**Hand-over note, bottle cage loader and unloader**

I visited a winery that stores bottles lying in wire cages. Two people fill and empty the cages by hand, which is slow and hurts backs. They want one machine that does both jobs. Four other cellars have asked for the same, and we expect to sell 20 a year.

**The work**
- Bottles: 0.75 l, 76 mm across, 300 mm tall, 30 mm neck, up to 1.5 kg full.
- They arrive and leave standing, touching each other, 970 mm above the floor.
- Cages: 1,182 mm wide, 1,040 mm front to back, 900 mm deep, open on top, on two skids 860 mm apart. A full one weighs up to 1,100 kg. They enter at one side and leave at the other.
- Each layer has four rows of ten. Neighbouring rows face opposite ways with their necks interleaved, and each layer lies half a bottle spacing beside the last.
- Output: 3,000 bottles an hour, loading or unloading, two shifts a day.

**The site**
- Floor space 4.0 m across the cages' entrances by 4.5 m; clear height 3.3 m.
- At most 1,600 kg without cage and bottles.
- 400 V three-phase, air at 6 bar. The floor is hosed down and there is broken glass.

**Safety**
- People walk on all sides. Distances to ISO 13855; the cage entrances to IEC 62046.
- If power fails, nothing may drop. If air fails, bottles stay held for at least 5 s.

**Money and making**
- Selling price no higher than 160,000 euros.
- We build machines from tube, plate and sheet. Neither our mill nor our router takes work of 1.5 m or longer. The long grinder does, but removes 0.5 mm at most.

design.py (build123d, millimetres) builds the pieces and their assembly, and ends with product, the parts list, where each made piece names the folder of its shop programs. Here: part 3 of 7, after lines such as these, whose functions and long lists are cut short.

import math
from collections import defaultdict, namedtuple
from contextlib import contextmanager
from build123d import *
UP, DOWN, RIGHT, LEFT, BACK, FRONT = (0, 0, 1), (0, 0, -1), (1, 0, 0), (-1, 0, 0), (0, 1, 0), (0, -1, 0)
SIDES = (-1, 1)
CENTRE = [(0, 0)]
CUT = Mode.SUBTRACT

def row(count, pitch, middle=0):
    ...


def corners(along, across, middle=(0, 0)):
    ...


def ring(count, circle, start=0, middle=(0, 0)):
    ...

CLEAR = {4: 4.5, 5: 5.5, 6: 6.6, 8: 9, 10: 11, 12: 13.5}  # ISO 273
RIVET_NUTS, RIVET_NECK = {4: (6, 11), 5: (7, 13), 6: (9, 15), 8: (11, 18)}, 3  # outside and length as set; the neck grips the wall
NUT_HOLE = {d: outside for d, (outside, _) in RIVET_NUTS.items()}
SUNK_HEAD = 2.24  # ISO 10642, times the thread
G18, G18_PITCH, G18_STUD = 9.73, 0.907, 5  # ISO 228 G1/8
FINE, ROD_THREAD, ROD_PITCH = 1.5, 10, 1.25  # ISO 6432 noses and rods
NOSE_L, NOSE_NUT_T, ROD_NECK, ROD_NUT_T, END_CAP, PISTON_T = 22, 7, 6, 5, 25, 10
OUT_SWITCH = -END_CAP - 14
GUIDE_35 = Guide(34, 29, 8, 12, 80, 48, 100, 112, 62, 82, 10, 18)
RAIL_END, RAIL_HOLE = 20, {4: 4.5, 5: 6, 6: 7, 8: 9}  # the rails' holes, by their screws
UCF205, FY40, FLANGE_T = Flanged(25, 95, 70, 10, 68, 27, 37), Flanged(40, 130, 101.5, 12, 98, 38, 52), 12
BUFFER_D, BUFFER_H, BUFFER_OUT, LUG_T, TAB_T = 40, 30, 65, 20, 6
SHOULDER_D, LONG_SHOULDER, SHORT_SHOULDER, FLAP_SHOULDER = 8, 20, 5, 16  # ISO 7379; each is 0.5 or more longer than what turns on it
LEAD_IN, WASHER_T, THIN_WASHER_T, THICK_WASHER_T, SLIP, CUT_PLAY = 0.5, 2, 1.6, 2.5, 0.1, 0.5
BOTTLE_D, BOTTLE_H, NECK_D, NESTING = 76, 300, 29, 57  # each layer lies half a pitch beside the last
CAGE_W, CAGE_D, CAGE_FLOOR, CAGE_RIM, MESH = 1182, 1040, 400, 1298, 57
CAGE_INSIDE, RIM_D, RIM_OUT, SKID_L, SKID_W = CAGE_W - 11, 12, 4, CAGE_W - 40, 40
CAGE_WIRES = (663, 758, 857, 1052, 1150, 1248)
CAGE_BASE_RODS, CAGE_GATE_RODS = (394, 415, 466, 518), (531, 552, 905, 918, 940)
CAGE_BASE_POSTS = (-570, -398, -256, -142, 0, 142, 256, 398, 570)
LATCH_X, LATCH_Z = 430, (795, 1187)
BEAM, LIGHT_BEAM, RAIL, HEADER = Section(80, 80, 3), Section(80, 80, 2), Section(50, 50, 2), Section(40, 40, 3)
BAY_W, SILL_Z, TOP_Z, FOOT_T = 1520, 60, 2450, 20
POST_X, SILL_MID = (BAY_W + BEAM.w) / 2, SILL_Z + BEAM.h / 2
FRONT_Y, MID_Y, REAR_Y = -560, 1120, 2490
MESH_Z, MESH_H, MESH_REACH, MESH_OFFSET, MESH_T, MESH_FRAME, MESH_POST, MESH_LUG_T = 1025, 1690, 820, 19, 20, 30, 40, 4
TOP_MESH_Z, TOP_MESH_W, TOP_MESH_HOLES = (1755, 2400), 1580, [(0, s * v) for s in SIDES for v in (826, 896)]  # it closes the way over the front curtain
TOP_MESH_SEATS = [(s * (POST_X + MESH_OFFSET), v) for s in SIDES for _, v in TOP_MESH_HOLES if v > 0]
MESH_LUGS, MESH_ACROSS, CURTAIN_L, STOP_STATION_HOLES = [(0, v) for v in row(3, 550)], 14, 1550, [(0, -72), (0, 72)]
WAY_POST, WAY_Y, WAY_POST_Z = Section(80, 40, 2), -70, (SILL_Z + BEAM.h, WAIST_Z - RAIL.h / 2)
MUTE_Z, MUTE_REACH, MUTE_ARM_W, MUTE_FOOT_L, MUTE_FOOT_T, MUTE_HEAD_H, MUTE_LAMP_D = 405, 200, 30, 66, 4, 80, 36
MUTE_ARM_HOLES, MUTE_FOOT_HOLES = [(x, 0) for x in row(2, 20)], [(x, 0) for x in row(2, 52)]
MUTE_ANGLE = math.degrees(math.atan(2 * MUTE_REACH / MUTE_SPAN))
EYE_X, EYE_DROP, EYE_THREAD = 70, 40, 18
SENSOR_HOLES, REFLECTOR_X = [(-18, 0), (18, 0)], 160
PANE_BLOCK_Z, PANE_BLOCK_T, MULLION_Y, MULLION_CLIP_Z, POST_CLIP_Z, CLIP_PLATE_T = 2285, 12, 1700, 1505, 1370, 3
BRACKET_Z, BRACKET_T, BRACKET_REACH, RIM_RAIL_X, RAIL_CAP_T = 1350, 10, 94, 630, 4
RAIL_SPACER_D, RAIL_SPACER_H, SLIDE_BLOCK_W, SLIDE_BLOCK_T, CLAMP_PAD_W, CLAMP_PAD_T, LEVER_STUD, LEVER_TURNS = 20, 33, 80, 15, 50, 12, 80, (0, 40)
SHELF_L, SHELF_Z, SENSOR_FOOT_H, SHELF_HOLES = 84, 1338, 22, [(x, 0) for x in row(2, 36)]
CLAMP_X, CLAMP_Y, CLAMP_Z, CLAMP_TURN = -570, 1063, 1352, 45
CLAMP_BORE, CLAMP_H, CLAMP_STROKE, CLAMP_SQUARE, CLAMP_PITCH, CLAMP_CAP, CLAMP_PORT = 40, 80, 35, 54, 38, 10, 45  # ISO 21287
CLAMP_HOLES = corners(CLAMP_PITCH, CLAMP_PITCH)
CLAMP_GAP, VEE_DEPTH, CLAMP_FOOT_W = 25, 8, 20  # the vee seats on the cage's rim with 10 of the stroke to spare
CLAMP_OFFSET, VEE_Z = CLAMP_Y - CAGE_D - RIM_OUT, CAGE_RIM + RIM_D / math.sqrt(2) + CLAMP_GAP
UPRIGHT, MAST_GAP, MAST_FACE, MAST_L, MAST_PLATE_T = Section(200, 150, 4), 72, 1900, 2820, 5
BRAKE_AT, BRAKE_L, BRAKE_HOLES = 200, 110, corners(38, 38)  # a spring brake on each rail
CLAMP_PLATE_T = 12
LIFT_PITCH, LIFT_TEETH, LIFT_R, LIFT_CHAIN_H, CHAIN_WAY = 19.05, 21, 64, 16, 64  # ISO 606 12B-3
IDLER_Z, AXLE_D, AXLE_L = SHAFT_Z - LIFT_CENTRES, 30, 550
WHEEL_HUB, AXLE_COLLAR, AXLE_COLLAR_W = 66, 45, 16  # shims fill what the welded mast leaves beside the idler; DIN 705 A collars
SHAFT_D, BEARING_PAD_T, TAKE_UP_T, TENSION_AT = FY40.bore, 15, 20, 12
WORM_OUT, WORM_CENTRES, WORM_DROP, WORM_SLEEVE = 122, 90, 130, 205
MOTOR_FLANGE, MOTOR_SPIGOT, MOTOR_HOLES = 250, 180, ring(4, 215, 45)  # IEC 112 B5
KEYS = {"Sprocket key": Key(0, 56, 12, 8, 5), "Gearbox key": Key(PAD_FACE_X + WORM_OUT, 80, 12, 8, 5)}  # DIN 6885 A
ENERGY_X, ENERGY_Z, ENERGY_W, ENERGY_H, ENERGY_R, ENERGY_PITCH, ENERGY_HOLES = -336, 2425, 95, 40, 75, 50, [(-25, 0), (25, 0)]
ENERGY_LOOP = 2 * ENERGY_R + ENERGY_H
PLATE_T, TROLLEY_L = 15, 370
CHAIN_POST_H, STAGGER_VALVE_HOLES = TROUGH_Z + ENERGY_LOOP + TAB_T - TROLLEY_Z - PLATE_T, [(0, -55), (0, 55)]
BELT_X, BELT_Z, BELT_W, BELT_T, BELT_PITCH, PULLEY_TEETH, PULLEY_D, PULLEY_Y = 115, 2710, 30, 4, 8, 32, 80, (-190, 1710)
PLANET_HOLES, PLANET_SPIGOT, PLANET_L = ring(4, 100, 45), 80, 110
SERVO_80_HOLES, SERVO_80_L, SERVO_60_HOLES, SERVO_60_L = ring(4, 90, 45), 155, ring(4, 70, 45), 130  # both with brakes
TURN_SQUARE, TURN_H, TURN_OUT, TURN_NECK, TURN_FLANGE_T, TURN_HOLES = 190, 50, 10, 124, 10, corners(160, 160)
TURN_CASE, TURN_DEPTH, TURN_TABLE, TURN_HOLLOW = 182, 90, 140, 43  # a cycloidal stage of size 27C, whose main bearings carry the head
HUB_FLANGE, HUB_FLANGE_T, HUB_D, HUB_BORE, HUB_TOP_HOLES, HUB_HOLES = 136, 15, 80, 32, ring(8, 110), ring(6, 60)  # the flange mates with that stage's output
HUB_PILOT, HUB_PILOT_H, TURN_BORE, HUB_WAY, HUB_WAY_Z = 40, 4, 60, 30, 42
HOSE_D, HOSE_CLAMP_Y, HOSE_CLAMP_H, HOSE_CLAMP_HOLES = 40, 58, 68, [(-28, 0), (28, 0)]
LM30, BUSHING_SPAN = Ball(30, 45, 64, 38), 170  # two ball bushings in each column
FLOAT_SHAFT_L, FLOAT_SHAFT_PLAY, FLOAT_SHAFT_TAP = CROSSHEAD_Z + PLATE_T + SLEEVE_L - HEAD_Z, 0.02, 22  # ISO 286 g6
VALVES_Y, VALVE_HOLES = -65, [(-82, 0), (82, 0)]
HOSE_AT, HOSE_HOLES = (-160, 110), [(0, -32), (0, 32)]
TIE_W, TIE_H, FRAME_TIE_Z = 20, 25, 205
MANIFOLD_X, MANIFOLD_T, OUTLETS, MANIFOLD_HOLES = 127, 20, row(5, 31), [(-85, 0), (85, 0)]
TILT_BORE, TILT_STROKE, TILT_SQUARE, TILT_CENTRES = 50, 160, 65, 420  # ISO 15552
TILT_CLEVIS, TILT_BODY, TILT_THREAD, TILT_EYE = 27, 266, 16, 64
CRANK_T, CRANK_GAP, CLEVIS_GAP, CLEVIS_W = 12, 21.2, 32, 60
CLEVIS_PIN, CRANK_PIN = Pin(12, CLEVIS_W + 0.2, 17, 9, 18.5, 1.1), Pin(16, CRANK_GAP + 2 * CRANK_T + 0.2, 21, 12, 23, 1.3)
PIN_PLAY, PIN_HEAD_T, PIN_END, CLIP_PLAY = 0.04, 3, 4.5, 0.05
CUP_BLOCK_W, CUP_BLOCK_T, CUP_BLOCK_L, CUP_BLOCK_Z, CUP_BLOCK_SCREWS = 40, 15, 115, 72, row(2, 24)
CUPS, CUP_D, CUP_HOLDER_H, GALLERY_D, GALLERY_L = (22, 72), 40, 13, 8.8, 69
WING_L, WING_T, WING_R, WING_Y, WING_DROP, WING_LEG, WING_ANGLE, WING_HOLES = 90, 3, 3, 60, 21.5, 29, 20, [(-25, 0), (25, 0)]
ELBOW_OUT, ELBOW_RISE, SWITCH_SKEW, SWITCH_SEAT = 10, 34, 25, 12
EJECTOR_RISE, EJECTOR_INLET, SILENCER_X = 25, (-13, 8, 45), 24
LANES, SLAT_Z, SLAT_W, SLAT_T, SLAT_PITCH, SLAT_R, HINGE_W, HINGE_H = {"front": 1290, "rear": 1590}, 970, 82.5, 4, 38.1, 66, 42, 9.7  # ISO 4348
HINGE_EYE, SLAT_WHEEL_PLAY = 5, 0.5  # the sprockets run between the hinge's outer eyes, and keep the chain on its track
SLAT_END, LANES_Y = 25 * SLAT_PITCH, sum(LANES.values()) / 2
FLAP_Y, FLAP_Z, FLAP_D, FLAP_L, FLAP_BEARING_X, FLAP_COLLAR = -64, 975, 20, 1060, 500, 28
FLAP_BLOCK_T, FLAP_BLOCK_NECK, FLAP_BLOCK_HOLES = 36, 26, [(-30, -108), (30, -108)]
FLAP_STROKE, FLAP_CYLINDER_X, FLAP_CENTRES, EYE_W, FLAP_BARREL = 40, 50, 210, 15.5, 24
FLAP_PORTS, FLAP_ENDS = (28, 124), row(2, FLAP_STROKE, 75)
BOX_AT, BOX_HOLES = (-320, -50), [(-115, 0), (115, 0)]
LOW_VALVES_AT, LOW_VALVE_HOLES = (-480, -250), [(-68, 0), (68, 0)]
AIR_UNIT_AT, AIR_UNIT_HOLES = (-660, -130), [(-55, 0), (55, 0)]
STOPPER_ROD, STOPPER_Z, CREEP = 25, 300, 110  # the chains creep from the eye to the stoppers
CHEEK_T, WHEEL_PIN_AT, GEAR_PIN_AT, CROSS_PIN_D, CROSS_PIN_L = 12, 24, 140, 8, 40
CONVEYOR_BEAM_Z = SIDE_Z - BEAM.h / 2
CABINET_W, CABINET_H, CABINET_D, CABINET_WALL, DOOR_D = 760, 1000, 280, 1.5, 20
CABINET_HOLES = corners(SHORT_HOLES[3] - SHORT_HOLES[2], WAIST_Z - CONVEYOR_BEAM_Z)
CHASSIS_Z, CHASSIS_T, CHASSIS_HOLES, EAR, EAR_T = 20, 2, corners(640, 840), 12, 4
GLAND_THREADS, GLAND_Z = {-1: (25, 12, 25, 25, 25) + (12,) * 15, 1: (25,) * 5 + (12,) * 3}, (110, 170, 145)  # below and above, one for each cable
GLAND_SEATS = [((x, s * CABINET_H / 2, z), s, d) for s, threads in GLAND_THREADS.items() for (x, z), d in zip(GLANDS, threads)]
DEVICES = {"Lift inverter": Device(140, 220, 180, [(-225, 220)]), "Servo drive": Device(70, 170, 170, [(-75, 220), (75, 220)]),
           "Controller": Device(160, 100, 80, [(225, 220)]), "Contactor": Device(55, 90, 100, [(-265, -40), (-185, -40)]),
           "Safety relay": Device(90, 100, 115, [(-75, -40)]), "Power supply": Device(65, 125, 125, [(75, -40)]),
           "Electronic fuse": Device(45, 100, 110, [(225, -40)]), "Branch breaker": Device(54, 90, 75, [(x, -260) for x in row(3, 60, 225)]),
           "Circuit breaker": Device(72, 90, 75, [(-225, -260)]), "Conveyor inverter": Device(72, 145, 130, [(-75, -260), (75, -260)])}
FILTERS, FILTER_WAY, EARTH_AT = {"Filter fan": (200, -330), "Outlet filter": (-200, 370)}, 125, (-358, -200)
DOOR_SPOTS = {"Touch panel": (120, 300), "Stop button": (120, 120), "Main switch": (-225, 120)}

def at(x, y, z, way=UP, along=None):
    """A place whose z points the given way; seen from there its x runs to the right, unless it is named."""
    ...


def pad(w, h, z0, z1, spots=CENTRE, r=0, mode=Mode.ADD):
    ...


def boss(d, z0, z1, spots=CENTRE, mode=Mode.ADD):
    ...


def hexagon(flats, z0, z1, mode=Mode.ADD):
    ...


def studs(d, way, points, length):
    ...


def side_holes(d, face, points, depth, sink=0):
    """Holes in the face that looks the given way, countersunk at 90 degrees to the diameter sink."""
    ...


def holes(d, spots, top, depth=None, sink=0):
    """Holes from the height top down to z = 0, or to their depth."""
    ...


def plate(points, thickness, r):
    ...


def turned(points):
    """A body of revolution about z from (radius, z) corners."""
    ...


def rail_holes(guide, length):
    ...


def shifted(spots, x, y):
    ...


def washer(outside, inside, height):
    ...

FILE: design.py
def make_flap_bearing():
    half = [(20, FLAP_BLOCK_NECK / 2), (-75, FLAP_BLOCK_NECK / 2), (-75, 44), (-140, 44)]
    with BuildPart() as block:
        plate(half + [(x, -y) for x, y in reversed(half)], FLAP_BLOCK_T, 6)
        holes(CLEAR[6], [(v, u) for u, v in FLAP_BLOCK_HOLES], FLAP_BLOCK_T)
        side_holes(FLAP_D + 0.25, BACK, [(0, FLAP_BLOCK_NECK / 2, FLAP_BLOCK_T / 2)], FLAP_BLOCK_NECK)
    return block.part


def make_air_panel():
    with BuildPart() as panel:
        plate([(-640, 0), (-640, -80), (-730, -80), (-730, -275), (-398, -275), (-398, -225), (-585, -225), (-585, -70), (-190, -70), (-190, 0)], TAB_T, 4)
        holes(6, shifted(BOX_HOLES, *BOX_AT) + shifted(LOW_VALVE_HOLES, *LOW_VALVES_AT) + shifted(AIR_UNIT_HOLES, *AIR_UNIT_AT), TAB_T)
    return panel.part


def ears(device):
    return [(0, s * (device.h / 2 + EAR)) for s in SIDES]


def make_chassis_plate():
    with BuildPart() as chassis:
        pad(680, 880, 0, CHASSIS_T, r=6)
        holes(CLEAR[8], CHASSIS_HOLES, CHASSIS_T)
        holes(NUT_HOLE[5], [hole for device in DEVICES.values() for spot in device.spots for hole in shifted(ears(device), *spot)], CHASSIS_T)
    return chassis.part


# ======== Bought: fasteners
def shank(d, length):
    turned([(0, 0), (d / 2, 0), (d / 2, 0.5 - length), (d / 2 - 0.5, -length), (0, -length)])


def make_cap_screw(d, length):
    head, key = {4: (7, 3), 5: (8.5, 4), 6: (10, 5), 8: (13, 6), 10: (16, 8)}[d]
    with BuildPart() as screw:
        shank(d, length)
        boss(head, 0, d)
        hexagon(key, 0.45 * d, d, CUT)
    return screw.part


def make_button_screw(d, length):
    head, key = {4: (7.6, 2.5), 5: (9.5, 3), 6: (10.5, 4), 8: (14, 5)}[d]
    with BuildPart() as screw:
        shank(d, length)
        turned([(0, 0), (head / 2, 0), (head / 2, 0.1 * d), (0.42 * head, 0.3 * d), (0.26 * head, 0.55 * d), (0, 0.55 * d)])
        hexagon(key, 0.2 * d, d, CUT)
    return screw.part


def make_sunk_screw(d, length):
    with BuildPart() as screw:
        shank(d, length)
        turned([(0, 0), (SUNK_HEAD * d / 2, 0), (0, -SUNK_HEAD * d / 2)])
        hexagon({4: 2.5, 5: 3, 6: 4, 8: 5, 10: 6}[d], -0.4 * d, 0, CUT)
    return screw.part


def make_hex_bolt(d, length):
    flats, head = {5: (8, 3.5), 6: (10, 4), 8: (13, 5.3), 10: (16, 6.4), 12: (18, 7.5)}[d]
    with BuildPart() as bolt:
        shank(d, length)
        hexagon(flats, 0, head)
    return bolt.part


def make_set_screw(d, length):
    with BuildPart() as screw:
        shank(d, length)
        hexagon(d / 2, -d / 2, 0, CUT)
    return screw.part


def make_nut(d, flats, height):
    with BuildPart() as nut:
        hexagon(flats, 0, height)
        holes(d, CENTRE, height)
    return nut.part


def make_nylon_nut():
    with BuildPart() as nut:
        hexagon(10, 0, 5.2)
        boss(9, 0, 7)
        holes(6, CENTRE, 7)
    return nut.part


def make_rivet_nut(d):
    outside, length = RIVET_NUTS[d]
    with BuildPart() as nut:  # its neck is upset to a bulge behind the wall
        boss(outside, -length, 0)
        holes(d, CENTRE, 0, length)
        holes(outside - 1, CENTRE, 0, RIVET_NECK)
    return nut.part


def make_shoulder_screw(shoulder, thread):
    """Its origin is the step that bears on the work."""
    with BuildPart() as screw:
        shank(6, thread)
        boss(SHOULDER_D - PIN_PLAY, 0, shoulder)
        boss(13, shoulder, shoulder + 5)
        hexagon(4, shoulder + 2, shoulder + 5, CUT)
    return screw.part


def make_clip(groove, outside, thickness):
    with BuildPart() as clip:
        boss(outside, 0, thickness)
        holes(groove, CENTRE, thickness)
        pad(outside, min(0.8 * groove, 8), 0, thickness, [(outside / 2, 0)], mode=CUT)
    return clip.part


def make_key(size):
    with BuildPart() as key:
        with BuildSketch():
            SlotOverall(size.length, size.w)
        extrude(amount=size.h)
    return key.part


def make_buffer():
    with BuildPart() as buffer:
        boss(BUFFER_D, 0, BUFFER_H)
        fillet(buffer.edges().sort_by(Axis.Z)[-1], 3)
        shank(8, 10)
    return buffer.part


def make_levelling_foot():
    with BuildPart() as foot:
        turned([(0, 0), (50, 0), (50, 6), (16, 20), (8, 20), (8, 100), (0, 100)])
        hexagon(24, 20, 30)
    return foot.part


def make_tube_cap():
    with BuildPart() as cap:
        pad(LIGHT_BEAM.w, LIGHT_BEAM.h, 0, 4, r=2 * LIGHT_BEAM.wall)
        pad(LIGHT_BEAM.w - 2 * LIGHT_BEAM.wall, LIGHT_BEAM.h - 2 * LIGHT_BEAM.wall, -15, 0, r=LIGHT_BEAM.wall)
        pad(LIGHT_BEAM.w - 12, LIGHT_BEAM.h - 12, -15, 0, mode=CUT)
    return cap.part


def make_grommet(hole):
    r = hole / 2
    with BuildPart() as grommet:
        turned([(r - 2, -6), (r, -6), (r, 0), (r + 2.5, 0), (r + 1.5, 3), (r - 2, 3)])
    return grommet.part


# ======== Bought: guides and bearings
def rail_section(guide, play=0):
    with BuildSketch(Plane.YZ) as section:
        Rectangle(guide.rail_w + 2 * play, guide.rail_h + play, align=(Align.CENTER, Align.MIN))
        with Locations(*[(s * (guide.rail_w / 2 + 0.1 * guide.rail_h), 0.52 * guide.rail_h) for s in SIDES]):
            Circle(0.25 * guide.rail_h - play, mode=CUT)
    return section.sketch


def make_guide_rail(guide, length):
    spots = [(x, 0) for x in rail_holes(guide, length)]
    with BuildPart() as rail:
        extrude(rail_section(guide), length / 2, both=True)
        holes(RAIL_HOLE[guide.screw], spots, guide.rail_h)
        holes(1.8 * guide.screw + 0.3, spots, guide.rail_h, guide.sunk)
    return rail.part


def make_guide_block(guide):
    with BuildPart() as block:
        pad(guide.length, 0.68 * guide.width, 4.5, guide.height - 0.5)
        pad(guide.along + 2 * guide.thread, guide.width, guide.height - guide.flange, guide.height)
        extrude(rail_section(guide, 0.03), guide.length, both=True, mode=CUT)
        holes(guide.thread, corners(guide.along, guide.across), guide.height, guide.flange)
    return block.part

def make_rail_brake():
    # Springs wedge its jaws onto the rail, and air lifts them; it is drawn open
    with BuildPart() as brake:
        pad(BRAKE_L, GUIDE_35.width, 6, GUIDE_35.height, r=4)
        pad(BRAKE_L, GUIDE_35.rail_w + 1, 0, GUIDE_35.rail_h + 0.5, mode=CUT)
        holes(10, BRAKE_HOLES, GUIDE_35.height, GUIDE_35.flange)
    return brake.part


def make_float_shaft():
    with BuildPart() as shaft:
        boss(LM30.bore - FLOAT_SHAFT_PLAY, 0, FLOAT_SHAFT_L)
        chamfer(shaft.edges().filter_by(GeomType.CIRCLE), 1)
        holes(10, CENTRE, FLOAT_SHAFT_L, FLOAT_SHAFT_TAP)
        holes(10, CENTRE, FLOAT_SHAFT_TAP)
    return shaft.part


def make_ball_bushing():
    with BuildPart() as bushing:
        boss(LM30.outside, 0, LM30.width)
        chamfer(bushing.edges().filter_by(GeomType.CIRCLE), LEAD_IN)
        holes(LM30.bore + PIN_PLAY, CENTRE, LM30.width)
    return bushing.part


def make_inner_ring(ball):
    with BuildPart() as race:
        boss(ball.inner, 0, ball.width)
        holes(ball.bore, CENTRE, ball.width)
    return race.part


def make_outer_ring(ball):
    with BuildPart() as race:
        boss(ball.outside, 0, ball.width)
        chamfer(race.edges().filter_by(GeomType.CIRCLE), 0.3)
        holes(ball.inner + 0.5, CENTRE, ball.width)
    return race.part


def square_flange(unit):
    pad(unit.square, unit.square, 0, FLANGE_T, r=12)
    holes(CLEAR[unit.screw], corners(unit.holes, unit.holes), FLANGE_T)


def journal(d, z0, z1, play=0):
    """A round with a collar at its middle; with play, the room that it turns in."""
    mode, mid = CUT if play else Mode.ADD, (z0 + z1) / 2
    boss(d + 2 * play, z0, z1, mode=mode)
    boss(d + 10 + 2 * play, mid - 5 - play, mid + 5 + play, mode=mode)


def make_bearing_housing(unit):
    with BuildPart() as housing:
        square_flange(unit)
        boss(unit.boss, FLANGE_T, unit.height)
        journal(unit.collar, 0, unit.height, 0.05)
    return housing.part


def make_bearing_insert(unit):
    with BuildPart() as insert:
        journal(unit.collar, 2, unit.height - 2)
        boss(unit.collar, 2, unit.height + 10)
        holes(unit.bore, CENTRE, unit.height + 10)
        side_holes(6, BACK, [(0, unit.collar / 2, unit.height + 5)], 8)
    return insert.part


# ======== Bought: drives
def keyed_bore(d, key_w, rise, z0, z1):
    boss(d, z0, z1, mode=CUT)
    pad(key_w, d / 2 + rise, z0, z1, [(0, (d / 2 + rise) / 2)], mode=CUT)


def make_lift_gearbox():
    """The output lies along z, the input flange hangs toward -y."""
    with BuildPart() as case:
        square_flange(FY40)
        boss(FY40.boss, FLANGE_T, WORM_OUT)
        pad(200, 170, WORM_OUT - 55, WORM_OUT + 55, [(35, 0)], r=30)
        for z in row(5, 20, WORM_OUT):
            pad(216, 186, z - 3, z + 3, [(35, 0)], r=36)
        studs(110, FRONT, [(WORM_CENTRES, -60, WORM_OUT)], WORM_DROP - 60)
        studs(MOTOR_FLANGE, BACK, [(WORM_CENTRES, -WORM_DROP, WORM_OUT)], PLATE_T)
        side_holes(MOTOR_SPIGOT, FRONT, [(WORM_CENTRES, -WORM_DROP, WORM_OUT)], 5)
        side_holes(28.1, FRONT, [(WORM_CENTRES, -WORM_DROP, WORM_OUT)], 62)
        side_holes(12, FRONT, [(WORM_CENTRES + u, -WORM_DROP, WORM_OUT + v) for u, v in MOTOR_HOLES], PLATE_T)
        journal(56, 0, WORM_SLEEVE, 0.05)
        boss(141, WORM_OUT - 16, WORM_OUT + 16, mode=CUT)
    return case.part


def make_lift_worm_wheel():
    with BuildPart() as wheel:
        journal(56, 2, WORM_SLEEVE - 2)
        boss(140, WORM_OUT - 15, WORM_OUT + 15)
        keyed_bore(FY40.bore, KEYS["Gearbox key"].w, 3.3, 0, WORM_SLEEVE)
        side_holes(8, LEFT, [(-28, 0, WORM_SLEEVE - 12)], 10)
    return wheel.part


def make_lift_motor():
    with BuildPart() as motor:
        turned([(0, -60), (14, -60), (14, -4), (MOTOR_SPIGOT / 2, -4), (MOTOR_SPIGOT / 2, 0), (MOTOR_FLANGE / 2, 0), (MOTOR_FLANGE / 2, FLANGE_T), (78, FLANGE_T),
                (78, 230), (92, 230), (92, 350), (70, 380), (30, 380), (30, 410), (0, 410)])
        with BuildSketch(Plane.XY.offset(50)):
            with PolarLocations(83, 20):
                Rectangle(18, 4)
        extrude(amount=180)
        pad(50, 100, 110, 210, [(100, 0)], r=8)
        holes(CLEAR[12], MOTOR_HOLES, FLANGE_T)
    return motor.part


def sprocket_drum():
    # Three rows of 21 teeth, drawn to their roots
    boss(2 * LIFT_R - LIFT_CHAIN_H, -30, 30)
    for z in row(3, 19.5):
        boss(2 * LIFT_R - 12.2, z - 5.5, z + 5.5)


def make_lift_sprocket():
    with BuildPart() as sprocket:
        sprocket_drum()
        boss(70, -WHEEL_HUB / 2, WHEEL_HUB / 2)
        keyed_bore(SHAFT_D, KEYS["Sprocket key"].w, 3.3, -MAST_GAP / 2, MAST_GAP / 2)
        side_holes(8, LEFT, [(-LIFT_R, 0, 0)], LIFT_R)
    return sprocket.part


def make_idler_sprocket():
    with BuildPart() as sprocket:
        sprocket_drum()
        journal(46, -30, 30, 0.05)
    return sprocket.part


def make_idler_hub():
    with BuildPart() as hub:
        journal(46, -WHEEL_HUB / 2, WHEEL_HUB / 2)
        holes(AXLE_D, CENTRE, WHEEL_HUB / 2, WHEEL_HUB)
    return hub.part


def make_axle_collar():
    with BuildPart() as collar:
        add(washer(AXLE_COLLAR, AXLE_D, AXLE_COLLAR_W))
        side_holes(8, LEFT, [(-AXLE_COLLAR / 2, 0, AXLE_COLLAR_W / 2)], AXLE_COLLAR / 2)
    return collar.part


def band(centres, inner, thickness, z0, z1):
    """A closed loop round two wheels on the x axis."""
    with BuildSketch(Plane.XY.offset(z0)) as loop:
        SlotCenterToCenter(centres, 2 * (inner + thickness))
        SlotCenterToCenter(centres, 2 * inner, mode=CUT)
    extrude(loop.sketch, z1 - z0)


def make_roller_chain(centres, radius, height, pitch, roller, strands, spacing, inner):
    """inner is the width between a strand's inner plates."""
    half = strands * spacing / 2
    with BuildPart() as chain:
        band(centres, radius - height / 2, height, -half - 2, half + 2)
        for z in row(strands, spacing):
            pad(centres + 4 * radius, 4 * radius, z - inner / 2, z + inner / 2, mode=CUT)
        boss(roller, -half, half, [(x, s * radius) for x in row(round(centres / pitch), pitch) for s in SIDES])
    return chain.part


def make_clamp_plate(w, h, spots, hole):
    # Teeth on its face reach between the chain's rollers or the belt's teeth and carry the pull
    with BuildPart() as clamp:
        pad(w, h, 0, CLAMP_PLATE_T)
        holes(hole, spots, CLAMP_PLATE_T)
    return clamp.part


def make_travel_belt():
    with BuildPart() as belt:
        band(PULLEY_Y[1] - PULLEY_Y[0], PULLEY_D / 2, BELT_T, -BELT_W / 2, BELT_W / 2)
    return belt.part


def make_travel_pulley():
    with BuildPart() as pulley:
        boss(PULLEY_D, -17, 17)
        boss(5, -17, 17, ring(PULLEY_TEETH, PULLEY_D - 1.5), CUT)
        keyed_bore(20, 6, 2.8, -17, 17)
        side_holes(8, LEFT, [(-PULLEY_D / 2, 0, 0)], PULLEY_D / 2)
    return pulley.part


def make_travel_gearbox():
    with BuildPart() as case:
        pad(90, 90, 0, 10, r=6)
        boss(PLANET_SPIGOT, -4, PLANET_L)
        pad(82, 82, PLANET_L - 25, PLANET_L, r=14)
        holes(CLEAR[6], PLANET_HOLES, 10)
        holes(6, SERVO_80_HOLES, PLANET_L, 16)
        holes(70, CENTRE, PLANET_L, 4)
        holes(19.1, CENTRE, PLANET_L, 37)
        journal(20, -4, 50, 0.05)
    return case.part


def make_travel_output():
    with BuildPart() as shaft:
        journal(20, -3, 49)
        boss(20, -46, 0)
        pad(6, 6, -44, -16, [(0, 9.5)])
    return shaft.part


def make_servo(square, length, spots, screw, shaft):
    with BuildPart() as motor:
        pad(square, square, 0, length, r=4)
        boss(2.4 * screw, 8, length, spots, CUT)
        pad(3 * screw, 3 * screw, 8, length, corners(square, square), mode=CUT)
        holes(CLEAR[screw], spots, 8)
        boss(square - 10, -3, 0)
        boss(shaft, -30, 0)
        boss(square - 14, length, length + 25)
        pad(24, 20, length - 20, length - 2, [(0, square / 2 + 8)], r=3)
    return motor.part


def make_turn_gearbox():
    """It hangs from z = 0, with its input toward +y; the cycloidal stage lies under the input's square housing."""
    mid = -TURN_H / 2
    with BuildPart() as case:
        pad(TURN_SQUARE, TURN_SQUARE, -TURN_H, 0, r=10)
        boss(TURN_CASE, -TURN_DEPTH, -TURN_H)
        studs(46, BACK, [(0, 70, mid)], TURN_NECK - 70)
        pad(60, TURN_FLANGE_T, mid - 30, mid + 30, [(0, TURN_NECK - TURN_FLANGE_T / 2)])
        side_holes(5, BACK, [(u, TURN_NECK, mid + v) for u, v in SERVO_60_HOLES], TURN_FLANGE_T)
        side_holes(50, BACK, [(0, TURN_NECK, mid)], 3.5)
        side_holes(14.1, BACK, [(0, TURN_NECK, mid)], 32)
        holes(CLEAR[8], TURN_HOLES, 0, TURN_H)
        side_holes(15, DOWN, [(x, y, -TURN_H) for x, y in TURN_HOLES], TURN_H - 22)
        journal(TURN_TABLE, -TURN_DEPTH, -2, 0.05)
        holes(TURN_HOLLOW, CENTRE, 0, TURN_DEPTH)
    return case.part


def make_turn_output():
    with BuildPart() as table:
        journal(TURN_TABLE, 1 - TURN_DEPTH, -3)
        boss(TURN_TABLE, -TURN_DEPTH - TURN_OUT, -3)
        holes(TURN_HOLLOW, CENTRE, 0, TURN_DEPTH + TURN_OUT)
        side_holes(8, DOWN, [(x, y, -TURN_DEPTH - TURN_OUT) for x, y in HUB_TOP_HOLES], 18)
    return table.part


def make_gearmotor():
    with BuildPart() as case:
        square_flange(UCF205)
        boss(60, FLANGE_T, 50)
        pad(130, 110, 50, 126, [(-20, 0)], r=16)
        studs(80, BACK, [(-50, 50, 88)], 30)
        studs(125, BACK, [(-50, 75, 88)], 200)
        pad(60, 80, 135, 185, [(-68, 150)], r=6)
        journal(40, 0, 126, 0.05)
    return case.part


def make_gearmotor_output():
    with BuildPart() as sleeve:
        journal(40, 2, 124)
        boss(40, 2, GEAR_PIN_AT + 10)
        holes(UCF205.bore, CENTRE, GEAR_PIN_AT + 10)
        side_holes(CROSS_PIN_D, BACK, [(0, 20, GEAR_PIN_AT)], CROSS_PIN_L)
    return sleeve.part


def make_conveyor_wheel(d, width):
    # A toothed sprocket with its hub toward +z, drawn to the chain's inside
    with BuildPart() as wheel:
        boss(d, -width / 2, width / 2)
        boss(CROSS_PIN_L, 0, WHEEL_PIN_AT + 10)
        holes(UCF205.bore, CENTRE, WHEEL_PIN_AT + 10, 60)
        side_holes(CROSS_PIN_D, BACK, [(0, CROSS_PIN_L / 2, WHEEL_PIN_AT)], CROSS_PIN_L)
    return wheel.part


def make_slat_chain():
    with BuildPart() as chain:
        band(2 * SLAT_END, SLAT_R, SLAT_T, -SLAT_W / 2, SLAT_W / 2)
        for z in (-HINGE_W / 2, HINGE_W / 2 - HINGE_EYE):
            band(2 * SLAT_END, SLAT_R - HINGE_H, HINGE_H, z, z + HINGE_EYE)
        gaps = [(x, s * (SLAT_R + SLAT_T)) for x in row(round(2 * SLAT_END / SLAT_PITCH), SLAT_PITCH) for s in SIDES]
        pad(1.6, SLAT_T, -SLAT_W / 2, SLAT_W / 2, gaps, mode=CUT)
    return chain.part


def energy_run(end, length, top):
    """Straight links from their end bracket at y = end toward -y."""
    middle, links = [(0, end + (15 - length) / 2)], [(0, y) for y in row(length // ENERGY_PITCH, ENERGY_PITCH, end - length / 2)]
    pad(ENERGY_W, length + 15, top - ENERGY_H, top, middle)
    pad(ENERGY_W - 20, length + 15, top - ENERGY_H + 7, top - 7, middle, mode=CUT)
    pad(ENERGY_W - 20, 28, top - 7, top, links, mode=CUT)
    pad(ENERGY_W - 20, 4, top - ENERGY_H, top, links, mode=CUT)


def make_energy_chain(runs):
    with BuildPart() as chain:
        energy_run(0, runs.moving, 0)
        holes(6, ENERGY_HOLES, 0, 7)
    return chain.part


def make_energy_loop(runs):
    """The same chain's bend and fixed run, from its fixed end."""
    with BuildPart() as chain:
        with BuildSketch(Plane.YZ):
            with Locations((-runs.fixed, ENERGY_LOOP / 2)):
                Circle(ENERGY_LOOP / 2)
                Circle(ENERGY_LOOP / 2 - ENERGY_H, mode=CUT)
                Rectangle(ENERGY_LOOP, ENERGY_LOOP, align=(Align.MIN, Align.CENTER), mode=CUT)
        extrude(amount=ENERGY_W / 2 + 4, both=True)
        with BuildSketch(Plane.YZ):
            with Locations((-runs.fixed, ENERGY_LOOP / 2)):
                Circle(ENERGY_LOOP / 2 - 3)
        extrude(amount=ENERGY_W / 2 - 10, both=True, mode=CUT)
        pad(ENERGY_W + 2, ENERGY_LOOP, ENERGY_LOOP - ENERGY_H - 1, ENERGY_LOOP, [(0, -runs.fixed)], mode=CUT)
        energy_run(0, runs.fixed, ENERGY_H)
        holes(6, ENERGY_HOLES, 7)
    return chain.part


# ======== Bought: pneumatics
def make_round_cylinder(air):
    """From the shoulder of its nose, with two elbows toward +y."""
    with BuildPart() as barrel:
        boss(air.barrel - 1, -air.body, 0)
        for z in (-air.body, -END_CAP):
            boss(air.barrel, z, z + END_CAP)
            studs(11, BACK, [(0, 0, z + END_CAP / 2)], air.barrel / 2 + 12)
        boss(air.nose, -air.body - NOSE_L, NOSE_L)
        boss(air.bore - 1, -END_CAP - PISTON_T - air.stroke, -END_CAP, mode=CUT)
        boss(air.rod + 0.1, -END_CAP, NOSE_L, mode=CUT)
    return barrel.part


def rod_shoulder(air):
    return NOSE_L + ROD_NECK + air.stroke


def make_round_piston(air):
    """Drawn fully out, from its barrel's origin."""
    with BuildPart() as piston:
        boss(air.bore - 1.1, -END_CAP - PISTON_T, -END_CAP)
        boss(air.rod, -END_CAP, rod_shoulder(air))
        boss(ROD_THREAD, 0, rod_shoulder(air) + NOSE_L)
    return piston.part


TILT_CAP, TILT_ROD_OUT, TILT_EXTENSION, TILT_THREAD_L = 34, 37, 16, 32  # ISO 15552 WH and A; the rod is ordered longer by the extension
TILT_ROD_END = TILT_CLEVIS + TILT_BODY + TILT_ROD_OUT + TILT_EXTENSION + TILT_THREAD_L


def make_tilt_cylinder():
    """From its clevis pin down -z; the pin lies along x."""
    foot = -TILT_CLEVIS - TILT_BODY
    with BuildPart() as barrel:
        studs(26, RIGHT, [(-CLEVIS_W / 2, 0, 0)], CLEVIS_W)
        pad(CLEVIS_W, 26, -17, 0)
        pad(CLEVIS_GAP, 30, -17, 14, mode=CUT)
        side_holes(CLEVIS_PIN.d, RIGHT, [(CLEVIS_W / 2, 0, 0)], CLEVIS_W)
        pad(TILT_SQUARE - 2, TILT_SQUARE - 2, foot, -17, r=9)
        pad(5, 8, foot, -TILT_CLEVIS, corners(20, TILT_SQUARE - 2), mode=CUT)
        for z0, z1 in ((-TILT_CLEVIS + 1, -17), (-TILT_CLEVIS - TILT_CAP, -TILT_CLEVIS), (foot, foot + TILT_CAP)):
            pad(TILT_SQUARE, TILT_SQUARE, z0, z1, r=5)
        caps = (-TILT_CLEVIS - TILT_CAP / 2, foot + TILT_CAP / 2)
        for face in (FRONT, BACK):
            side_holes(28, face, [(s * 20, face[1] * TILT_SQUARE / 2, z) for s in SIDES for z in caps], 3)
        side_holes(7, FRONT, [(0, -TILT_SQUARE / 2, z) for z in caps], 2)
        studs(14, RIGHT, [(0, 0, -TILT_CLEVIS - TILT_CAP / 2), (0, 0, foot + TILT_CAP / 2)], 48)
        boss(40, foot - 28, foot)
        boss(TILT_BORE, -70 - 20 - TILT_STROKE, -70, mode=CUT)
        boss(20.1, foot - 28, -80, mode=CUT)
    return barrel.part


def make_tilt_piston():
    with BuildPart() as piston:
        boss(TILT_BORE - 0.1, -90, -70)
        boss(20, TILT_THREAD_L - TILT_ROD_END, -80)
        boss(TILT_THREAD, -TILT_ROD_END, -80)
    return piston.part


def make_slot_switch():
    with BuildPart() as switch:
        pad(5, 4, -16, 16)
    return switch.part


BAND_SWITCH_H = 8


def make_band_switch(barrel):
    """The switch lies on the barrel toward +y."""
    with BuildPart() as switch:
        boss(barrel + 1.6, -4, 4)
        pad(9, BAND_SWITCH_H + 2, -12, 12, [(0, (barrel + BAND_SWITCH_H) / 2 - 1)], r=1)
        boss(barrel, -12, 12, mode=CUT)
    return switch.part


def piston_ends(air):
    """Where the switches sit along a round cylinder."""
    return -END_CAP - air.stroke + 2, OUT_SWITCH


def make_rod_end(bore, width, head, reach):
    """ISO 8139; the eye lies along x, the shank points up."""
    with BuildPart() as eye:
        studs(head, RIGHT, [(-0.36 * width, 0, 0)], 0.72 * width)
        studs(1.4 * bore, RIGHT, [(-width / 2, 0, 0)], width)
        turned([(0, bore), (0.34 * width, bore), (0.34 * width, 0.45 * reach), (0.7 * bore, 0.8 * reach), (0.85 * bore, 0.85 * reach), (0.85 * bore, reach), (0, reach)])
        boss(1.3 * bore, 0.45 * reach, reach)
        side_holes(bore + 0.02, RIGHT, [(width / 2, 0, 0)], width)
        holes(bore, CENTRE, reach, 0.45 * reach)
    return eye.part


def cylinder_eye(z, stem):
    studs(18, RIGHT, [(-EYE_W / 2, 0, z)], EYE_W)
    boss(14, *stem)
    side_holes(SHOULDER_D, RIGHT, [(EYE_W / 2, 0, z)], EYE_W)


def make_flap_cylinder():
    with BuildPart() as barrel:
        boss(FLAP_BARREL, 16, 136)
        boss(18, 136, 146)
        cylinder_eye(0, (3, 16))
        studs(10, BACK, [(0, 0, z) for z in FLAP_PORTS], 24)
        boss(20, 100 - PISTON_T - FLAP_STROKE, 100, mode=CUT)
        boss(8.1, 100, 146, mode=CUT)
    return barrel.part


def make_flap_piston():
    with BuildPart() as piston:
        boss(19.9, 100 - PISTON_T, 100)
        boss(8, 100, FLAP_CENTRES - 10)
        cylinder_eye(FLAP_CENTRES, (FLAP_CENTRES - 20, FLAP_CENTRES - 3))
    return piston.part


def compact_bore():
    boss(CLAMP_BORE, 20, 20 + PISTON_T + CLAMP_STROKE, mode=CUT)


CLAMP_PORTS = row(2, CLAMP_H - CLAMP_CAP, CLAMP_H / 2)


def make_clamp_cylinder():
    """Four tie rods stand free round the barrel; the push-in fittings and the switches' slots look toward +y."""
    low, high, face = CLAMP_CAP, CLAMP_H - CLAMP_CAP, CLAMP_SQUARE / 2
    with BuildPart() as barrel:
        boss(CLAMP_BORE + 4, low, high)
        pad(26, 12, low, high, [(0, face - 6)], r=1)
        pad(12, 26, low, high, [(6 - face, 0)], r=1)
        pad(5, 6, low, high, [(x, face) for x, *_ in COMPACT_SWITCHES], mode=CUT)
        pad(6, 5, low, high, [(-face, 0)], mode=CUT)
        for z in (0, high):
            pad(CLAMP_SQUARE, CLAMP_SQUARE, z, z + CLAMP_CAP, r=8)
        boss(6, low, high, CLAMP_HOLES)
        boss(9, low, low + 6, CLAMP_HOLES)
        boss(10, CLAMP_H, CLAMP_H + 2, CLAMP_HOLES)
        holes(5, CLAMP_HOLES, CLAMP_H + 2, 6)
        side_holes(6, DOWN, [(x, y, 0) for x, y in CLAMP_HOLES], CLAMP_TAP)
        studs(9, BACK, [(0, face, z) for z in CLAMP_PORTS], CLAMP_PORT - face)
        compact_bore()
        pad(12.1, 12.1, 0, 20, mode=CUT)
    return barrel.part


def make_stopper_cylinder():
    with BuildPart() as barrel:
        pad(56, 56, 0, CLAMP_H, r=8)
        pad(5, 8, 8, CLAMP_H - 8, corners(16, 56), mode=CUT)
        pad(8, 5, 8, CLAMP_H - 8, corners(56, 16), mode=CUT)
        holes(CLEAR[6], CLAMP_HOLES, CLAMP_H)
        compact_bore()
        boss(STOPPER_ROD + SLIP, 0, 20, mode=CUT)
    return barrel.part


CLAMP_SHOULDER, CLAMP_THREAD_L, CLAMP_TAP = VEE_Z + VEE_DEPTH + ROD_NUT_T - CLAMP_Z, 19, 13
COMPACT_SWITCHES = [(-8, 26, 26.5), (8, 26, CLAMP_H - 26.5)]


def make_clamp_piston():
    """Drawn in; its square rod keeps the vee along the rim."""
    with BuildPart() as piston:
        boss(39.9, 20 + CLAMP_STROKE, 20 + CLAMP_STROKE + PISTON_T)
        pad(12, 12, CLAMP_SHOULDER, 20 + CLAMP_STROKE)
        boss(ROD_THREAD, CLAMP_SHOULDER - CLAMP_THREAD_L, 0)
    return piston.part


def make_stopper_piston():
    """Drawn out, across the way of the cage's skid."""
    with BuildPart() as piston:
        boss(STOPPER_ROD, 2 - BRACKET_T - CLAMP_STROKE, 20)
        chamfer(piston.edges().sort_by(Axis.Z)[0], 2)
        boss(39.9, 20, 20 + PISTON_T)
    return piston.part


def make_cup_holder():
    with BuildPart() as holder:
        boss(22, -CUP_HOLDER_H, 0)
        boss(G18, 0, G18_STUD)
        boss(10, -CUP_HOLDER_H - 5, 0)
        holes(5, CENTRE, G18_STUD, 30)
    return holder.part


def make_suction_cup():
    """Drawn pressed onto the glass; free, its bellows reach 15 further, down to a bottle that lies low at the cage's wall."""
    top, lip, r = -CUP_HOLDER_H, BOTTLE_D / 2 - CUP_BLOCK_Z, CUP_D / 2
    with BuildPart() as cup:
        turned([(5, top), (9, top), (9, top - 4), (15, top - 7.5), (11.5, top - 11), (r, lip + 4), (r, lip - 8),
                (r - 2, lip - 8), (r - 2, lip + 3), (9, top - 11), (12, top - 7.5), (5, top - 6)])
        side_holes(BOTTLE_D, FRONT, [(0, -CUP_D, -CUP_BLOCK_Z)], 2 * CUP_D)
    return cup.part


def make_edge_guard():
    """Along x; the wing's tip sits at the origin and the wing runs toward +y."""
    with BuildPart() as profile:
        with BuildSketch(Plane.YZ):
            with Locations((6, 0)):
                RectangleRounded(18, WING_T + 6, 2.5)
            Rectangle(20, WING_T, align=(Align.MIN, Align.CENTER), mode=CUT)
        extrude(amount=WING_L / 2, both=True)
    return profile.part


def make_ejector():
    x, y, z = EJECTOR_INLET
    with BuildPart() as ejector:
        boss(G18, -G18_STUD, 0)
        hexagon(14, 0, EJECTOR_RISE)
        pad(52, 24, EJECTOR_RISE - 10, EJECTOR_RISE + 10, [(6, 4)], r=2)
        boss(11, EJECTOR_RISE, z, [(x, y)])
        holes(6, [(x, y)], z, z - EJECTOR_RISE)
        boss(5, -G18_STUD, EJECTOR_RISE, mode=CUT)
        pad(42, 14, EJECTOR_RISE - 2, EJECTOR_RISE + 2, [(6, 4)], mode=CUT)
        side_holes(G18, FRONT, [(SILENCER_X, -8, EJECTOR_RISE)], 7)
    return ejector.part


def make_silencer(d, length):
    with BuildPart() as silencer:
        boss(d, 0, length)
        fillet(silencer.edges().sort_by(Axis.Z)[-1], 2)
        boss(G18, -G18_STUD, 0)
        boss(6, -G18_STUD, length - 4, mode=CUT)
    return silencer.part


SWITCH_WAY = (-math.sin(math.radians(SWITCH_SKEW)), math.cos(math.radians(SWITCH_SKEW)), 0)
SWITCH_PORT = at(0, -ELBOW_OUT, ELBOW_RISE, SWITCH_WAY, UP) * Pos(0, 0, SWITCH_SEAT)


def make_switch_elbow():
    """From the cup block's front face up to the switch's port."""
    back = (Align.CENTER, Align.CENTER, Align.MAX)
    with BuildPart() as elbow:
        boss(11, -7, ELBOW_RISE, [(0, -ELBOW_OUT)])
        boss(13, 10, 22, [(0, -ELBOW_OUT)])
        studs(G18, BACK, [(0, -ELBOW_OUT, 0)], ELBOW_OUT + G18_STUD)
        studs(13, FRONT, [(0, 0, 0)], 3)
        with Locations(SWITCH_PORT):
            Cylinder(7, SWITCH_SEAT + 7, align=back)
            Cylinder(G18 / 2, G18_STUD + 1, align=back, mode=CUT)
            Cylinder(2, SWITCH_SEAT, align=back, mode=CUT)
        boss(5, -3, ELBOW_RISE + 3, [(0, -ELBOW_OUT)], CUT)
        side_holes(4, BACK, [(0, G18_STUD, 0)], ELBOW_OUT + G18_STUD)
    return elbow.part


SWITCH_L = 62


def make_vacuum_switch():
    with BuildPart() as switch:
        boss(G18, -G18_STUD, 0)
        boss(15, 0, 5)
        hexagon(24, 5, 14)
        boss(22, 14, 34)
    return switch.part


def make_switch_boot():
    with BuildPart() as boot:
        turned([(11, 14), (16, 14), (16, 34), (11, SWITCH_L - 4), (4, SWITCH_L), (1.5, SWITCH_L), (1.5, SWITCH_L - 4), (9, SWITCH_L - 7), (11, 34)])
    return boot.part


def make_manifold():
    """Its back lies on z = 0 and its outlets look toward +y; the feed comes in below."""
    with BuildPart() as block:
        pad(200, TIE_H, 0, MANIFOLD_T, r=1)
        holes(CLEAR[5], MANIFOLD_HOLES, MANIFOLD_T)
        side_holes(9, RIGHT, [(70, 0, MANIFOLD_T / 2)], 140)
        side_holes(G18, BACK, [(x, TIE_H / 2, MANIFOLD_T / 2) for x in OUTLETS], 11)
        side_holes(8, FRONT, [(MANIFOLD_FEED, -TIE_H / 2, MANIFOLD_T / 2)], TIE_H / 2)
    return block.part


MANIFOLD_FEED, FITTING_H = 15, 16


def make_push_in_fitting():
    with BuildPart() as fitting:
        boss(G18, -G18_STUD, 0)
        hexagon(13, 0, 8)
        boss(11, 8, FITTING_H)
        holes(6, CENTRE, FITTING_H, FITTING_H + G18_STUD)
    return fitting.part


FOOT_H, VALVE_TOP, VALVE_PORT, VALVE_X = 10, 62, 14, row(9, 16)
GRIP_VALVE, TWIN_H, TWIN_PORTS = {"front": 0, "rear": 5}, 28, [(0, -6), (0, 6)]


def make_valve_terminal():
    with BuildPart() as terminal:
        pad(180, 90, 0, FOOT_H, r=4)
        pad(148, 90, FOOT_H, 28)
        pad(14, 84, 28, VALVE_TOP, [(x, 0) for x in VALVE_X])
        holes(G18, [(VALVE_X[k], 0) for k in GRIP_VALVE.values()], VALVE_TOP, 7)
        holes(CLEAR[6], VALVE_HOLES, FOOT_H)
        side_holes(G18, LEFT, [(-71, -25, 48)], 7)
    return terminal.part


def make_hose_socket():
    with BuildPart() as socket:
        pad(50, 82, 0, FOOT_H, r=12)
        boss(48, FOOT_H, 50)
        holes(HOSE_D + 1, CENTRE, 50, 46)
        side_holes(34, RIGHT, [(25, 0, 28)], 20)
        holes(CLEAR[6], HOSE_HOLES, FOOT_H)
    return socket.part


def make_hose_clamp():
    with BuildPart() as clamp:
        pad(72, 22, 0, HOSE_CLAMP_H, r=5)
        side_holes(HOSE_D + 1, BACK, [(0, 11, HUB_WAY_Z)], 22)
        holes(CLEAR[6], HOSE_CLAMP_HOLES, HOSE_CLAMP_H)
    return clamp.part


def make_twin_fitting():
    with BuildPart() as fitting:
        boss(G18, -G18_STUD, 0)
        hexagon(13, 0, 8)
        pad(13, 26, 8, TWIN_H, r=6)
        holes(8, TWIN_PORTS, TWIN_H, 16)
        boss(6, -G18_STUD, 16, mode=CUT)
    return fitting.part


def make_stagger_valve():
    with BuildPart() as valve:
        pad(44, 130, 0, FOOT_H, r=4)
        pad(44, 90, FOOT_H, 44, r=3)
        holes(CLEAR[6], STAGGER_VALVE_HOLES, FOOT_H)
    return valve.part


def make_valve_block():
    with BuildPart() as block:
        pad(156, 36, 0, FOOT_H, r=3)
        pad(120, 36, FOOT_H, 50)
        pad(22, 52, 14, 46, [(x, 44) for x in row(4, 30)], r=3)
        holes(CLEAR[6], LOW_VALVE_HOLES, FOOT_H)
    return block.part


def make_air_unit():
    with BuildPart() as unit:
        pad(130, 40, 0, FOOT_H, r=3)
        pad(92, 56, FOOT_H, 62, r=5)
        studs(40, FRONT, [(-22, -28, 36)], 90)
        studs(32, BACK, [(-22, 28, 36), (22, 28, 36)], 45)
        holes(CLEAR[6], AIR_UNIT_HOLES, FOOT_H)
    return unit.part


RECEIVER_D, RECEIVER_L, RECEIVER_OUT, RECEIVER_HOLES = 230, 540, 135, [(0, v) for v in row(2, CONVEYOR_BEAM_Z - SILL_MID)]


def make_air_receiver():
    """Its pressure switch and safety valve stand on top; inlet and outlet look toward +x."""
    with BuildPart() as vessel:
        studs(RECEIVER_D, BACK, [(0, -RECEIVER_L / 2, RECEIVER_OUT)], RECEIVER_L)
        fillet(vessel.edges().filter_by(GeomType.CIRCLE), 55)
        pad(40, CONVEYOR_BEAM_Z - SILL_MID + 30, 0, TAB_T, r=6)
        pad(40, 40, TAB_T, 30, [(0, v) for v in row(2, 340)])
        studs(26, BACK, [(s * 40, 0, RECEIVER_OUT) for s in SIDES], RECEIVER_L / 2 + 45)
        studs(24, RIGHT, [(0, v, RECEIVER_OUT) for v in row(2, 300)], RECEIVER_D / 2 + 25)
        holes(CLEAR[6], RECEIVER_HOLES, TAB_T)
    return vessel.part


# ======== Bought: electrics
BOX_GLANDS = [(x, z) for z in (45, 17) for x in row(6, 30)]
BOX_TERMINALS = -20


def make_junction_box():
    with BuildPart() as box:
        pad(250, 30, 0, FOOT_H, r=4)
        pad(210, 80, 0, 70, r=8)
        studs(20, FRONT, [(x, -40, z) for x, z in BOX_GLANDS], 28)
        pad(204, 74, 3, 67, r=5, mode=CUT)
        pad(180, 24, 3, 55, [(0, BOX_TERMINALS + 12)])
        side_holes(10, FRONT, [(x, -68, z) for x, z in BOX_GLANDS], 32)
        holes(CLEAR[6], BOX_HOLES, FOOT_H)
    return box.part


def make_cage_sensor():
    with BuildPart() as sensor:
        pad(52, 40, 0, FOOT_H, r=3)
        holes(CLEAR[4], SENSOR_HOLES, FOOT_H)
    return sensor.part


def make_reflector():
    with BuildPart() as reflector:
        pad(80, 36, 0, TAB_T, r=3)
        holes(CLEAR[4], SENSOR_HOLES, TAB_T)
    return reflector.part


def make_pane_block():
    with BuildPart() as block:
        pad(BEAM.h / 2 + 14, 52, 0, PANE_BLOCK_T, [(BEAM.h / 4 - 7, 0)], r=4)
        holes(CLEAR[6], CENTRE, PANE_BLOCK_T)
    return block.part


def make_photo_eye():
    with BuildPart() as eye:
        boss(EYE_THREAD, 0, 50)
        boss(21, -4, 0)
    return eye.part


def make_rim_sensor_foot():
    with BuildPart() as foot:
        pad(64, 36, 0, SENSOR_FOOT_H - 8, r=3)
        pad(52, 28, 0, SENSOR_FOOT_H, r=3)
        side_holes(5, DOWN, [(x, y, 0) for x, y in SHELF_HOLES], 13)
    return foot.part


def make_rim_sensor():
    with BuildPart() as sensor:
        pad(76, 26, SENSOR_FOOT_H, SENSOR_FOOT_H + 25, [(-4, 0)], r=3)
        side_holes(14, FRONT, [(x, -13, SENSOR_FOOT_H + 12.5) for x in row(2, 18, 6)], 1)  # its lenses
    return sensor.part


def make_clamp_lever():
    """The handle lifts out of its teeth, and is set where it is out of the way."""
    with BuildPart() as lever:
        shank(8, LEVER_STUD)
        turned([(0, 0), (9, 0), (9, 6), (11, 6), (14, 18), (14, 37), (9, 44), (9, 48), (0, 48)])
        with BuildSketch(Plane.XZ) as handle:
            Polygon((0, 21), (82, 46), (82, 53), (0, 34), align=None)
            fillet(handle.vertices(), 2)
        extrude(amount=6, both=True)
        hexagon(4, 45, 48, CUT)
    return lever.part


CURTAIN_HOLES = [(0, v) for v in row(2, CURTAIN_L)]


def make_light_curtain():
    with BuildPart() as stick:
        pad(32, CURTAIN_L + 24, 0, FOOT_H, r=3)
        pad(32, CURTAIN_L - 30, FOOT_H, 45)
        holes(CLEAR[6], CURTAIN_HOLES, FOOT_H)
    return stick.part


def make_muting_optic(optic):
    """A sensor or reflector, turned toward -x on its swivel foot and locked."""
    with BuildPart() as unit:
        pad(MUTE_FOOT_L, MUTE_ARM_W, 0, MUTE_FOOT_T, r=3)
        boss(12, MUTE_FOOT_T, optic.rise)
        with Locations(Pos(0, 0, optic.rise) * Rot(0, -MUTE_ANGLE, 0)):
            Box(optic.w, MUTE_HEAD_H, optic.d)
        holes(CLEAR[4], MUTE_FOOT_HOLES, MUTE_FOOT_T)
    return unit.part


def make_muting_lamp():
    with BuildPart() as lamp:
        boss(MUTE_LAMP_D, 0, 70)
        fillet(lamp.edges().sort_by(Axis.Z)[-1], 12)
        shank(16, 25)
    return lamp.part

def mesh_panel(reach, top, gap=0):
    """A framed mesh that stands out along z, beside its lugs and the gap away from their seat."""
    height, middle = top + MESH_H / 2, (top - MESH_H / 2) / 2
    pad(MESH_T, height, gap, reach, [(MESH_OFFSET, middle)])
    pad(MESH_T, MESH_FRAME, 0, MESH_FRAME, shifted(MESH_LUGS, MESH_OFFSET, 0))
    pad(MESH_T, height - 2 * MESH_FRAME, gap + MESH_FRAME, reach - MESH_FRAME, [(MESH_OFFSET, middle)], mode=CUT)
    with Locations(*[(MESH_OFFSET, middle, z) for z in row((reach - 80) // 23, 23, reach / 2)]):
        Box(3, height - MESH_FRAME, 3)
    pad(3, 3, MESH_T, reach - MESH_T, [(MESH_OFFSET, y) for y in row(7, height / 8, middle)])
    pad(24, MESH_FRAME, 0, MESH_LUG_T, MESH_LUGS)


MESH_POST_H, MESH_POST_AT = 2 * (MESH_Z - SILL_Z), MESH_REACH - MESH_POST / 2
MUTE_SEATS = {s: [(MESH_OFFSET + s * MESH_POST / 2, end * (MESH_Z - MUTE_Z), MESH_POST_AT + u) for end in SIDES for u, _ in MUTE_ARM_HOLES] for s in SIDES}


def make_guard_wing():
    """It is the same either way up."""
    with BuildPart() as wing:
        mesh_panel(MESH_REACH, MESH_H / 2, 12)
        holes(CLEAR[6], MESH_LUGS, MESH_LUG_T)
        pad(MESH_POST, MESH_POST_H, MESH_REACH - MESH_POST, MESH_REACH, [(MESH_OFFSET, 0)])
        holes(6, shifted(CURTAIN_HOLES + TOP_MESH_HOLES, MESH_OFFSET, 0), MESH_REACH, 18)
        side_holes(6, RIGHT, [(MESH_OFFSET + MESH_POST / 2, v, MESH_POST_AT) for _, v in STOP_STATION_HOLES], 18)
        for face in (FRONT, BACK):
            side_holes(16, face, [(MESH_OFFSET, face[1] * MESH_POST_H / 2, MESH_POST_AT)], 60)
        for s, seats in MUTE_SEATS.items():
            side_holes(6, (s, 0, 0), seats, 15)
    return wing.part


def make_way_panel():
    reach = round(WAY_Y - WAY_POST.h / 2 - FRONT_Y - BEAM.h / 2)
    with BuildPart() as panel:
        mesh_panel(reach, WAY_POST_Z[1] - 10 - MESH_Z)
        pad(24, MESH_FRAME, reach - MESH_LUG_T, reach, MESH_LUGS)
        holes(CLEAR[6], MESH_LUGS, reach)
    return panel.part


def make_top_mesh():
    """Its lugs lie on the front wings' posts at z = 0; the mesh hangs between the posts, behind the curtain's top beams."""
    height, middle = TOP_MESH_Z[1] - TOP_MESH_Z[0], sum(TOP_MESH_Z) / 2 - MESH_Z
    with BuildPart() as panel:
        pad(TOP_MESH_W, height, -MESH_T, 0, [(0, middle)])
        pad(TOP_MESH_W - 2 * MESH_FRAME, height - 2 * MESH_FRAME, -MESH_T, 0, [(0, middle)], mode=CUT)
        pad(3, height - MESH_FRAME, -MESH_T / 2 - 1.5, -MESH_T / 2 + 1.5, [(x, middle) for x in row(65, 23)])
        pad(TOP_MESH_W - MESH_FRAME, 3, -MESH_T / 2 - 1.5, -MESH_T / 2 + 1.5, [(0, y) for y in row(2, 200, middle)])
        pad(70, 100, 0, MESH_LUG_T, [(s * 804, 861) for s in SIDES])
        holes(CLEAR[6], TOP_MESH_SEATS, MESH_LUG_T)
    return panel.part


def make_stop_station():
    """With its reset button, under the stop knob."""
    with BuildPart() as station:
        pad(36, 166, 0, FOOT_H, r=4)
        pad(68, 120, 0, 55, r=6)
        boss(26, 55, 63, [(0, -30)])
        holes(CLEAR[6], STOP_STATION_HOLES, FOOT_H)
    return station.part


def make_stop_knob():
    with BuildPart() as knob:
        boss(40, 71, 85, [(0, 26)])
        fillet(knob.edges().sort_by(Axis.Z)[-1], 6)
        boss(30, 55, 71, [(0, 26)])
    return knob.part


def make_cabinet():
    with BuildPart() as case:
        pad(CABINET_W, CABINET_H, 0, CABINET_D)
        pad(CABINET_W - 2 * CABINET_WALL, CABINET_H - 2 * CABINET_WALL, CABINET_WALL, CABINET_D, mode=CUT)
        pad(560, 5, GLAND_Z[0] - 30, GLAND_Z[1] + 20, [(0, s * (CABINET_H / 2 - 2.5)) for s in SIDES])
        boss(18, 0, CHASSIS_Z, CHASSIS_HOLES)
        boss(6, 0, CHASSIS_Z, [EARTH_AT])
        holes(8, CHASSIS_HOLES, CHASSIS_Z, 17)
        holes(7, CABINET_HOLES, CABINET_WALL)
        for seat, s, d in GLAND_SEATS:
            side_holes(d, (0, s, 0), [seat], 5)
    return case.part


def make_cabinet_door():
    with BuildPart() as door:
        pad(CABINET_W, CABINET_H, 0, DOOR_D)
        pad(CABINET_W - 2 * CABINET_WALL, CABINET_H - 2 * CABINET_WALL, 0, DOOR_D - CABINET_WALL, mode=CUT)
        boss(28, DOOR_D, DOOR_D + 6, [(CABINET_W / 2 - 40, y) for y in row(2, 700)])
        pad(FILTER_WAY, FILTER_WAY, 0, DOOR_D, FILTERS.values(), mode=CUT)
        boss(6, 2, DOOR_D, [EARTH_AT])
        holes(22.3, DOOR_SPOTS.values(), DOOR_D)  # IEC 60947-5-1
    return door.part


def make_device(device):
    with BuildPart() as unit:
        pad(device.w, device.h, 0, device.d, r=3)
        pad(device.w - 10, device.h + 4 * EAR, 0, EAR_T, r=3)
        pad(device.w - 16, device.h / 4, device.d - 2, device.d, [(0, device.h / 4)], mode=CUT)
        holes(CLEAR[5], ears(device), EAR_T)
    return unit.part


def make_filter(depth):
    """A louvred grille with its mat; the deep one holds a fan."""
    with BuildPart() as grille:
        pad(148, 148, 0, 8, r=4)
        pad(FILTER_WAY, FILTER_WAY, -depth, 0)
        pad(FILTER_WAY + 1, 20, -CABINET_WALL - 3, -CABINET_WALL)
        pad(112, 6, -depth, 8, [(0, y) for y in row(10, 11)], mode=CUT)
    return grille.part


def make_touch_panel():
    with BuildPart() as panel:
        pad(165, 130, 0, 18, r=6)
        pad(120, 90, 17, 18, mode=CUT)
        boss(22, -35, 0)
    return panel.part


def make_stop_button():
    with BuildPart() as button:
        turned([(0, -35), (11, -35), (11, 0), (15, 0), (15, 16), (20, 18), (20, 26), (12, 32), (0, 32)])
    return button.part


def make_main_switch():
    with BuildPart() as switch:
        pad(66, 66, 0, 10, r=5)
        pad(14, 56, 10, 34, r=5)
        boss(22, -35, 0)
    return switch.part


def make_gland(d):
    flats, height, bore = {12: (15, 20, 7), 25: (30, 28, 16)}[d]
    with BuildPart() as gland:
        boss(d, -8, 0)
        hexagon(flats, 0, 6)
        boss(flats - 1, 6, height)
        holes(bore, CENTRE, height, height + 8)
    return gland.part


# ======== The work: bottles and their cage
def make_bottle():
    r, neck = BOTTLE_D / 2, NECK_D / 2
    with BuildPart() as bottle:
        with BuildSketch(Plane.XZ):
            with BuildLine():
                RadiusArc((0, 18), (r - 10, 0), 34)
                Polyline((r - 10, 0), (r - 4, 0), (r, 5), (r, 182))
                RadiusArc((r, 182), (neck, 223), -48)
                Polyline((neck, 223), (neck - 1, BOTTLE_H - 18), (neck + 0.5, BOTTLE_H - 17), (neck + 0.5, BOTTLE_H), (0, BOTTLE_H), (0, 18))
            make_face()
        revolve(axis=Axis.Z)
    return bottle.part


def mesh_wall(width, uprights, rods, low=CAGE_BASE_RODS[-1]):
    """A wall of the cage in x and z, from its floor; the uprights begin at the height low, and the level wires lie outside, toward -y."""
    foot, gate, top = (z - CAGE_FLOOR for z in (CAGE_BASE_RODS[0], CAGE_BASE_RODS[-1], CAGE_RIM))
    studs(5, UP, [(x, 3, low - CAGE_FLOOR - 5) for x in uprights], CAGE_RIM - low + 9)
    studs(5, RIGHT, [(-width / 2, -1, z - CAGE_FLOOR) for z in CAGE_WIRES], width)
    studs(9, RIGHT, [(-width / 2, -3, z - CAGE_FLOOR) for z in rods], width)
    studs(RIM_D, RIGHT, [(-width / 2, -RIM_OUT, top)], width)
    studs(9, UP, [(x, -11, foot - 5) for x in CAGE_BASE_POSTS if abs(x) < width / 2], gate - foot + 10)


def make_cage_front():
    latch = cage_latch()
    with BuildPart() as wall:
        mesh_wall(CAGE_W, row(19, MESH) + row(2, CAGE_W - 76), CAGE_BASE_RODS + CAGE_GATE_RODS)
        with Locations(*[at(s * LATCH_X, -7, z - CAGE_FLOOR, FRONT if s > 0 else BACK) for s in SIDES for z in LATCH_Z]):
            add(latch)
    return wall.part
